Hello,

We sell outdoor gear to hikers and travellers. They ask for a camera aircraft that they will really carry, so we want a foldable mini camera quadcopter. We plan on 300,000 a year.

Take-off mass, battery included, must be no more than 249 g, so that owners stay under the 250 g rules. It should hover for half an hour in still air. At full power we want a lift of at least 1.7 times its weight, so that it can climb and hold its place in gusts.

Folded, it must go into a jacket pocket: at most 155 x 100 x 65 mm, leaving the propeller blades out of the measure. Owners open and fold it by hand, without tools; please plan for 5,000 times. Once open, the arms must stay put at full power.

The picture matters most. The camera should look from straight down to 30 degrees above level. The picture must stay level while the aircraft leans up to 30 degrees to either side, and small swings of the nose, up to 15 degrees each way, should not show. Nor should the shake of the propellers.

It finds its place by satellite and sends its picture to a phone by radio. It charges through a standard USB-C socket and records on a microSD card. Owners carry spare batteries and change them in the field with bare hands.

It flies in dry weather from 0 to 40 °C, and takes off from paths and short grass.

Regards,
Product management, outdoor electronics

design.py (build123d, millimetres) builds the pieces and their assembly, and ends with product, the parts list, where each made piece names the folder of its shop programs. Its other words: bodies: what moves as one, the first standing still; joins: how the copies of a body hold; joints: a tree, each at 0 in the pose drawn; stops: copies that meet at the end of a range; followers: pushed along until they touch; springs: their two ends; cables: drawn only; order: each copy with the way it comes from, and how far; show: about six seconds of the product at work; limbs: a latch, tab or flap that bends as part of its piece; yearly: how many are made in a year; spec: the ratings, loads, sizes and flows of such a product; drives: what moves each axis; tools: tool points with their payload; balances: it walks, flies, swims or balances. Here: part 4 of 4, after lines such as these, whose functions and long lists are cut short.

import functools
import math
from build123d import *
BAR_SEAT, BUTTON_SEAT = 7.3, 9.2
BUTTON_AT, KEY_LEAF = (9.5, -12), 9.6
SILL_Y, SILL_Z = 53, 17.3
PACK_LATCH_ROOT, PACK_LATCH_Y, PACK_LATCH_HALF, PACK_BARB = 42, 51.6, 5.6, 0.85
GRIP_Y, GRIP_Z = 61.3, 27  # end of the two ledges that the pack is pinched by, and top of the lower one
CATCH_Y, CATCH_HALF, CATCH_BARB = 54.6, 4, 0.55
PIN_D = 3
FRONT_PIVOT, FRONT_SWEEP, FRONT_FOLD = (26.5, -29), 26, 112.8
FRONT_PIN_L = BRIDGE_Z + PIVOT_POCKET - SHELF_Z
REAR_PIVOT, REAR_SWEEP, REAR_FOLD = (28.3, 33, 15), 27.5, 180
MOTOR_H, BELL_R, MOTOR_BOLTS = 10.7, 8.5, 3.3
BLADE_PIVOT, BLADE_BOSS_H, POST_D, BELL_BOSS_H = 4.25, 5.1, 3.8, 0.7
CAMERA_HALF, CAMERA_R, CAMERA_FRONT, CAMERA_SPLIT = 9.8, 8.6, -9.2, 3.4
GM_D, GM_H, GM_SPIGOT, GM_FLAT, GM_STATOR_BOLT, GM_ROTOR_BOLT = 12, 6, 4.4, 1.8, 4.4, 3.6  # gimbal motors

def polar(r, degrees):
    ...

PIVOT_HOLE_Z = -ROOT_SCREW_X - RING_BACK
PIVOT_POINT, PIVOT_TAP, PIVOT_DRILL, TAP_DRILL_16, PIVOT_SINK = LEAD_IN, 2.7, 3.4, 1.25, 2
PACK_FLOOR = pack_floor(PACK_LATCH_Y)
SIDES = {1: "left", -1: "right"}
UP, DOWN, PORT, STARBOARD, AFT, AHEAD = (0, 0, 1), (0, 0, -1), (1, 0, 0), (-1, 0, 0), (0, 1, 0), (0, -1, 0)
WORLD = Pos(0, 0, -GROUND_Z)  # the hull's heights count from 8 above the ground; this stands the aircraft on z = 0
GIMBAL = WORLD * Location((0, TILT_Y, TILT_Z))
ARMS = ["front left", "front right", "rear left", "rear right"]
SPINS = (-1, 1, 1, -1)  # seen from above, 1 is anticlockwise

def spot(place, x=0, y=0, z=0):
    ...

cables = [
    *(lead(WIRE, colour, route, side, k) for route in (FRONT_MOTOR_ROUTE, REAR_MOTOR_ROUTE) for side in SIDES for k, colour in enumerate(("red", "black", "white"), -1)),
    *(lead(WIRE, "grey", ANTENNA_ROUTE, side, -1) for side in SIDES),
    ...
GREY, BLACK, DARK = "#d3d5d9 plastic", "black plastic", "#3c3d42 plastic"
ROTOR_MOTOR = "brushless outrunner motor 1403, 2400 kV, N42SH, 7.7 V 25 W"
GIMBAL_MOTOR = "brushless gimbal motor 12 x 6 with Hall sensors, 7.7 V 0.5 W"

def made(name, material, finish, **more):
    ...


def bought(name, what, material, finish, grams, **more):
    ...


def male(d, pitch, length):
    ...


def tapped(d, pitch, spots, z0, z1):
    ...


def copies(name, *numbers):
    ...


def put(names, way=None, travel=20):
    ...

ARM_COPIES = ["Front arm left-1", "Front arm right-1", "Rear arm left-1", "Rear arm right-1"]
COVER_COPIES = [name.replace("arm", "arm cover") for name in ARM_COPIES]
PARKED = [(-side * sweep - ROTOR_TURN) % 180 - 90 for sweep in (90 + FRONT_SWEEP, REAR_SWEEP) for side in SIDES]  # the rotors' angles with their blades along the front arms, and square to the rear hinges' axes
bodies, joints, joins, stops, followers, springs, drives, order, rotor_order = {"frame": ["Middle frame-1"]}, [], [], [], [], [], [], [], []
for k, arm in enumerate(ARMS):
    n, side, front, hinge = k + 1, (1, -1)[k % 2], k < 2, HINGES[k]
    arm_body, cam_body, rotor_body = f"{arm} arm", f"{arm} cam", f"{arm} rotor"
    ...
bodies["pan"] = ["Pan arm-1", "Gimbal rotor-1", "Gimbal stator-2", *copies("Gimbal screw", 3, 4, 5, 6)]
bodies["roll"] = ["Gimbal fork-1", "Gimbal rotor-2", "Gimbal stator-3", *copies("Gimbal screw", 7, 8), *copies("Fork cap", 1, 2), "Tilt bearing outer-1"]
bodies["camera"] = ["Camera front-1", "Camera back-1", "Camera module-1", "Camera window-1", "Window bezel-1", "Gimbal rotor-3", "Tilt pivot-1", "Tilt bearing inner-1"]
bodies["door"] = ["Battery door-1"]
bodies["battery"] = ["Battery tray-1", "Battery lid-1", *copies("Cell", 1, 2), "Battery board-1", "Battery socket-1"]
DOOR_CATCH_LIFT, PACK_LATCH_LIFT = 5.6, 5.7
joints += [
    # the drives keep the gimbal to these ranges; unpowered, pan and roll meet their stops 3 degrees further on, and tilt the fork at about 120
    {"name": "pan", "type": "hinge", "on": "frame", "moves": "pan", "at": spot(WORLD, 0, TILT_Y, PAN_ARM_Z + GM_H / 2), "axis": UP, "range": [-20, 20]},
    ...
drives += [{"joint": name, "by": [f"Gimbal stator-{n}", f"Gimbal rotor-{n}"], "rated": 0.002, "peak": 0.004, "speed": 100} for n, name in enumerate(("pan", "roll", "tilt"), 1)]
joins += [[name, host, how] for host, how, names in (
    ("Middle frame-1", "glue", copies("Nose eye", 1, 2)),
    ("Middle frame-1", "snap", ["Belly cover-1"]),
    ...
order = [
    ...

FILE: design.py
    {"group": "gimbal", "steps": [put("Pan arm-1"), put(["Gimbal stator-1", "Gimbal rotor-1"], UP), put(copies("Gimbal screw", 5, 6), DOWN, 30), put("@fork", AHEAD, 35), put(copies("Gimbal screw", 3, 4), AFT)]},
    {"group": "hung gimbal", "steps": [put("Bay liner-1"), put(copies("Damper", 1, 2, 3, 4), UP), put("Gimbal carrier-1", UP), put("@gimbal", DOWN, 40), put(copies("Gimbal screw", 1, 2), UP),
                                       put("Gimbal board-1", UP), put(copies("Small screw", 5, 6), UP)]},
    put("@hung gimbal", UP, 50), put(copies("Shell screw", 5, 6), UP),
    *({"group": can, "steps": [put(f"{can}-1"), put(f"Gap pad-{n}", UP)]} for n, can in enumerate(("Processor can", "Radio can"), 1)),
    {"group": "main", "steps": [put("Main board-1"), put("@Processor can", DOWN), put("@Radio can", DOWN), put(["Down sensor-1", "USB socket-1", "Card socket-1"], DOWN)]},
    {"put": ["@main"], "path": [[0, -1.4, 0], [0, 0, -20]]},  # the USB socket slides aft into its hole; all leads are plugged from below before the heat sink goes on
    put("Heat sink-1", DOWN), put(copies("Board screw", 1, 2, 3, 4), DOWN),
    {"group": "belly", "steps": [put("Belly cover-1"), put(["Light bar-1", "Light guide-1", "Power button-1"], UP)]},
    put("@belly", DOWN), put(copies("Belly screw", 1, 2), UP, 40),
    {"group": "top", "steps": [put("Top cover-1"), put("Vent mesh-1", STARBOARD, 10), put("Vent mesh-2", PORT, 10)]},
    put("@top", UP, 40), put(copies("Shell screw", 1, 2, 3, 4), DOWN, 45),
    {"group": "battery board", "steps": [put("Battery board-1"), put("Battery socket-1", AHEAD)]},
    {"group": "battery", "steps": [put("Battery tray-1"), put("Cell-1", UP), put("Cell-2", UP), put("@battery board", UP, 30), put("Battery lid-1", UP, 25)]},
    put("@battery", AFT, 85), put("Battery door-1", AFT), put("Door pin-1", PORT, 45), *rotor_order,
]


def spin(turns):
    return {f"{arm} rotor": 360 * turns * way_round + parked for arm, way_round, parked in zip(ARMS, SPINS, PARKED)}


def folded(arms, degrees):
    return {f"{arm} fold": degrees for arm in arms}


product = {
    "name": "Foldable mini camera quadcopter",
    "yearly": 300000,
    "balances": True,
    "pieces": {
        **made("Middle frame", "PA6-GF30", GREY), **{k: v for name in ("Top cover", "Belly cover", "Battery door") for k, v in made(name, "PA6", GREY).items()}, **made("Power button", "PC-ABS", GREY),
        **{k: v for name in ARM_COPIES + COVER_COPIES for k, v in made(name[:-2], "PA6-GF30", GREY).items()},
        **made("Front leg", "PA6-GF30", GREY), **made("Pod cap", "PA6-GF30", GREY), **made("Hinge bridge", "PA6-GF30", GREY),
        **made("Nose eye", "PC", "#101114 plastic"), **made("Lamp lens", "PC", "#8fdcff plastic"), **made("Light bar", "PC", "#8fdcff plastic"), **made("Light guide", "PC", "clear"),
        **made("Blade CW", "PA6-GF30", DARK), **made("Blade CCW", "PA6-GF30", DARK), **made("Hub cap", "PA6-GF30", DARK),
        **made("Front hinge plate", "stainless steel 420", "blackened steel"), **made("Rear hinge ring", "stainless steel 420", "blackened steel"), **made("Hinge cam", "stainless steel 420", "stainless steel"),
        **made("Rear pivot", "aluminium 7075-T6", "black anodised aluminium", threads=[{"male": False, "d": 1.6, "pitch": 0.35, "from": [-PIN_D / 2, 0, PIVOT_HOLE_Z], "to": [PIN_D / 2, 0, PIVOT_HOLE_Z]}]),
        **made("Front pivot", "aluminium 7075-T6", "black anodised aluminium", threads=tapped(1.6, 0.35, [(0, 0)], -FRONT_PIN_L, PIVOT_TAP - FRONT_PIN_L)),
        **made("Hinge spring", "spring steel", "steel"),
        **made("Bay liner", "PC-ABS", BLACK), **made("Gimbal carrier", "PA6-GF30", BLACK), **made("Board bracket", "PC-ABS", BLACK), **made("Damper", "silicone", "black rubber"), **made("Board damper", "silicone", "black rubber"),
        **{k: v for name in ("Pan arm", "Gimbal fork", "Fork cap", "Camera front", "Camera back") for k, v in made(name, "PA6-GF30", "#4b4c52 plastic").items()},
        **made("Window bezel", "PA6-GF30", "#a9abad plastic"),
        **made("Heat sink", "aluminium 5052-H32", "black anodised aluminium"),
        **made("Battery tray", "PA6 V0", "#8d9096 plastic"), **made("Battery lid", "PA6 V0", "#8d9096 plastic"),
        **{k: v for name in ("Driver board", "Main board", "Satellite board", "Gimbal board", "Battery board", "Lamp board") for k, v in made(name, "FR4", BLACK).items()},  # black solder mask
        **bought("Motor base", ROTOR_MOTOR, "aluminium", "black anodised aluminium", 0.6, threads=tapped(1.4, 0.3, [polar(MOTOR_BOLTS, a) for a in (60, 180, 300)], 0, 2.2)),
        **bought("Motor stator", ROTOR_MOTOR, "electrical steel M270-35A", "steel", 1.8),
        **bought("Motor winding", ROTOR_MOTOR, "copper", "copper", 1.4),
        **bought("Motor bearing", ROTOR_MOTOR, "steel", "steel", 0.12),
        **bought("Motor bell", ROTOR_MOTOR, "aluminium", "aluminium", 0.8, threads=tapped(2, 0.4, [(s * BLADE_PIVOT, 0) for s in SIDES], MOTOR_H + BELL_BOSS_H, MOTOR_H - 1.6)),
        **bought("Motor flux ring", ROTOR_MOTOR, "steel", "aluminium", 1.8),
        **bought("Motor magnets", ROTOR_MOTOR, "neodymium", "nickel", 0.6),
        **bought("Gimbal stator", GIMBAL_MOTOR, "aluminium", "#4b4c52 paint", 1.2, threads=tapped(1.4, 0.3, [(s * GM_STATOR_BOLT, 0) for s in SIDES], -GM_H, 1.5 - GM_H)),
        **bought("Gimbal rotor", GIMBAL_MOTOR, "steel", "#4b4c52 paint", 1.1, threads=tapped(1.4, 0.3, [(s * GM_ROTOR_BOLT, 0) for s in SIDES], 0, -1.5)),
        **bought("Tilt bearing outer", "miniature ball bearing MR74, 4 x 7 x 2", "steel", "steel", 0.13),
        **bought("Tilt bearing inner", "miniature ball bearing MR74, 4 x 7 x 2", "steel", "steel", 0.12),
        **bought("Tilt pivot", "tubular rivet DIN 7340 A 4 x 0.3 x 5", "brass", "brass", 0.2),
        **bought("Camera module", "camera module, 1/2.3 inch 12 MP with f/2.8 lens and inertial sensor, 3.3 V 0.5 W", "plastic", "#2c302e plastic", 2.4),
        **bought("Camera window", "coated cover glass 14 x 11.4 x 0.4", "glass", "clear", 0.15),
        **bought("Cell", "lithium polymer pouch cell 783367, 3.85 V 2250 mAh", "aluminium", "aluminium", 36),
        **bought("Battery plug", "eight-blade battery connector, 2 mm pitch, 7 A a blade", "brass", "gold", 0.5),
        **bought("Battery socket", "eight-way battery receptacle, 2 mm pitch, 7 A a way", "plastic", BLACK, 0.4),
        **bought("Patch antenna", "ceramic GNSS patch antenna 12 x 12 x 4", "ceramic", "#d9a784 paint", 2.2),
        **bought("Inertial unit", "potted inertial module with barometer, 3.3 V 0.02 W", "silicone", "#c3d2ea plastic", 0.4),
        **bought("Processor can", "shield can 33 x 15.5 x 1.9", "steel", "tin", 0.8),
        **bought("Radio can", "shield can 33 x 13.5 x 1.9", "steel", "tin", 0.7),
        **bought("Down sensor", "downward camera and infrared rangefinder module, 3.3 V 0.3 W", "plastic", BLACK, 1.0),
        **bought("USB socket", "USB-C receptacle, 16 contacts and four shell stakes, 5 V 3 A", "steel", "stainless steel", 0.5),
        **bought("Card socket", "push-push microSD socket", "steel", "stainless steel", 0.5),
        **bought("Leg antenna", "printed dipole antenna 2.4 and 5.8 GHz, 18 x 5", "FR4", "black paint", 0.1),
        **bought("Foot pad", "self-adhesive rubber pad 6 x 2.2 x 1", "rubber", "grey rubber", 0.02),
        **bought("Motor screw", "cross-head precision screw M1.4x3 with thread lock", "steel", "blackened steel", 0.05, threads=male(1.4, 0.3, 3)),
        **bought("Gimbal screw", "cross-head precision screw M1.4x2.5 with thread lock", "steel", "blackened steel", 0.04, threads=male(1.4, 0.3, 2.5)),
        **bought("Blade screw", "cross-head precision screw M2x8 with thread lock", "steel", "blackened steel", 0.19, threads=male(2, 0.4, 8)),
        **bought("Wide screw", "wafer-head thread-forming screw 1.6x4", "steel", "blackened steel", 0.24, threads=male(1.6, -0.6, 4)),
        **bought("Pod screw", "low-head thread-forming screw 1.4x4", "steel", "nickel", 0.05, threads=male(1.4, -0.5, 4)),
        **bought("Pivot screw", "cross-head precision screw M1.6x3 with thread lock", "steel", "zinc steel", 0.07, threads=male(1.6, 0.35, 3)),
        **bought("Root screw", "cross-head pan screw M1.6x5 with thread lock", "steel", "zinc steel", 0.14, threads=male(1.6, 0.35, 5)),
        **bought("Door pin", "hinge pin 1 x 30, one end knurled", "stainless steel", "stainless steel", 0.19),
        **bought("Wire sleeve", "thin-wall heat-shrink sleeve 2.4, cut 4.6 long", "plastic", BLACK, 0.01),
        **bought("Vent mesh", "self-adhesive polyester dust mesh 9 x 8.4 x 0.15", "plastic", BLACK, 0.01),
        **bought("Gap pad", "self-adhesive thermal gap pad 8 x 8 x 0.75", "silicone", "#6fb4ec rubber", 0.13),
        "Shell screw": {"bought": "TAPPING 1.6x5"}, "Belly screw": {"bought": "TAPPING 1.6x6"}, "Bridge screw": {"bought": "TAPPING 1.6x20"},
        "Small screw": {"bought": "TAPPING 1.4x4"}, "Board screw": {"bought": "TAPPING 1.4x5"},
    },
    "bodies": bodies,
    "joints": joints,
    "joins": joins,
    "stops": stops,
    "followers": followers,
    "springs": springs,
    "drives": drives,
    "limbs": [
        {"name": "door catch", "of": "Battery door-1", "box": [[-CATCH_HALF - 0.2, SILL_Y, 16.4], [CATCH_HALF + 0.2, 61.2, 18.6]], "at": spot(WORLD, 0, 61.2, SILL_Z + 0.6), "axis": STARBOARD, "range": [0, DOOR_CATCH_LIFT]},
        {"name": "battery latch", "of": "Battery tray-1", "box": [[-PACK_LATCH_HALF - 0.4, PACK_LATCH_ROOT, 17], [PACK_LATCH_HALF + 0.4, GRIP_Y + 0.5, GRIP_Z + 0.2]], "at": spot(WORLD, 0, PACK_LATCH_ROOT, PACK_FLOOR + 0.5), "axis": PORT, "range": [0, PACK_LATCH_LIFT]},
        # 0.35 of free travel, then 0.2 into the switch, which is drawn rigid
        {"name": "power key", "of": "Power button-1", "box": [[0.1 - KEY_LEAF, -3, -1.5], [4, 4.5, 4.5]], "at": spot(WORLD, BUTTON_AT[0] - KEY_LEAF, BUTTON_AT[1] + 3.6, BUTTON_SEAT + 0.6), "axis": AHEAD, "range": [0, 3.2]},
    ],
    "tools": [{"on": "Camera front-1", "at": spot(GIMBAL, 0, CAMERA_FRONT), "payload_kg": 0}],
    "cables": cables,
    "order": order,
    "show": [
        {"move": {**spin(2), "tilt": -90}, "seconds": 1, "steady": True},
        {"move": {**spin(4), "tilt": 0, "pan": 18}, "seconds": 1, "steady": True},
        {"move": {**spin(6), "pan": -18, "roll": 25}, "seconds": 1, "steady": True},
        {"move": {**spin(8), "pan": 0, "roll": 0}, "seconds": 1, "steady": True},
        {"move": folded(ARMS[2:], REAR_FOLD), "seconds": 0.8},
        {"move": folded(ARMS[:2], FRONT_FOLD), "seconds": 0.7},
        {"move": folded(ARMS[:2], 0), "seconds": 0.6},
        {"move": folded(ARMS[2:], 0), "seconds": 0.7},
    ],
    "spec": {"grams": 249, "volts": 7.7, "run_hours": 0.5},
}
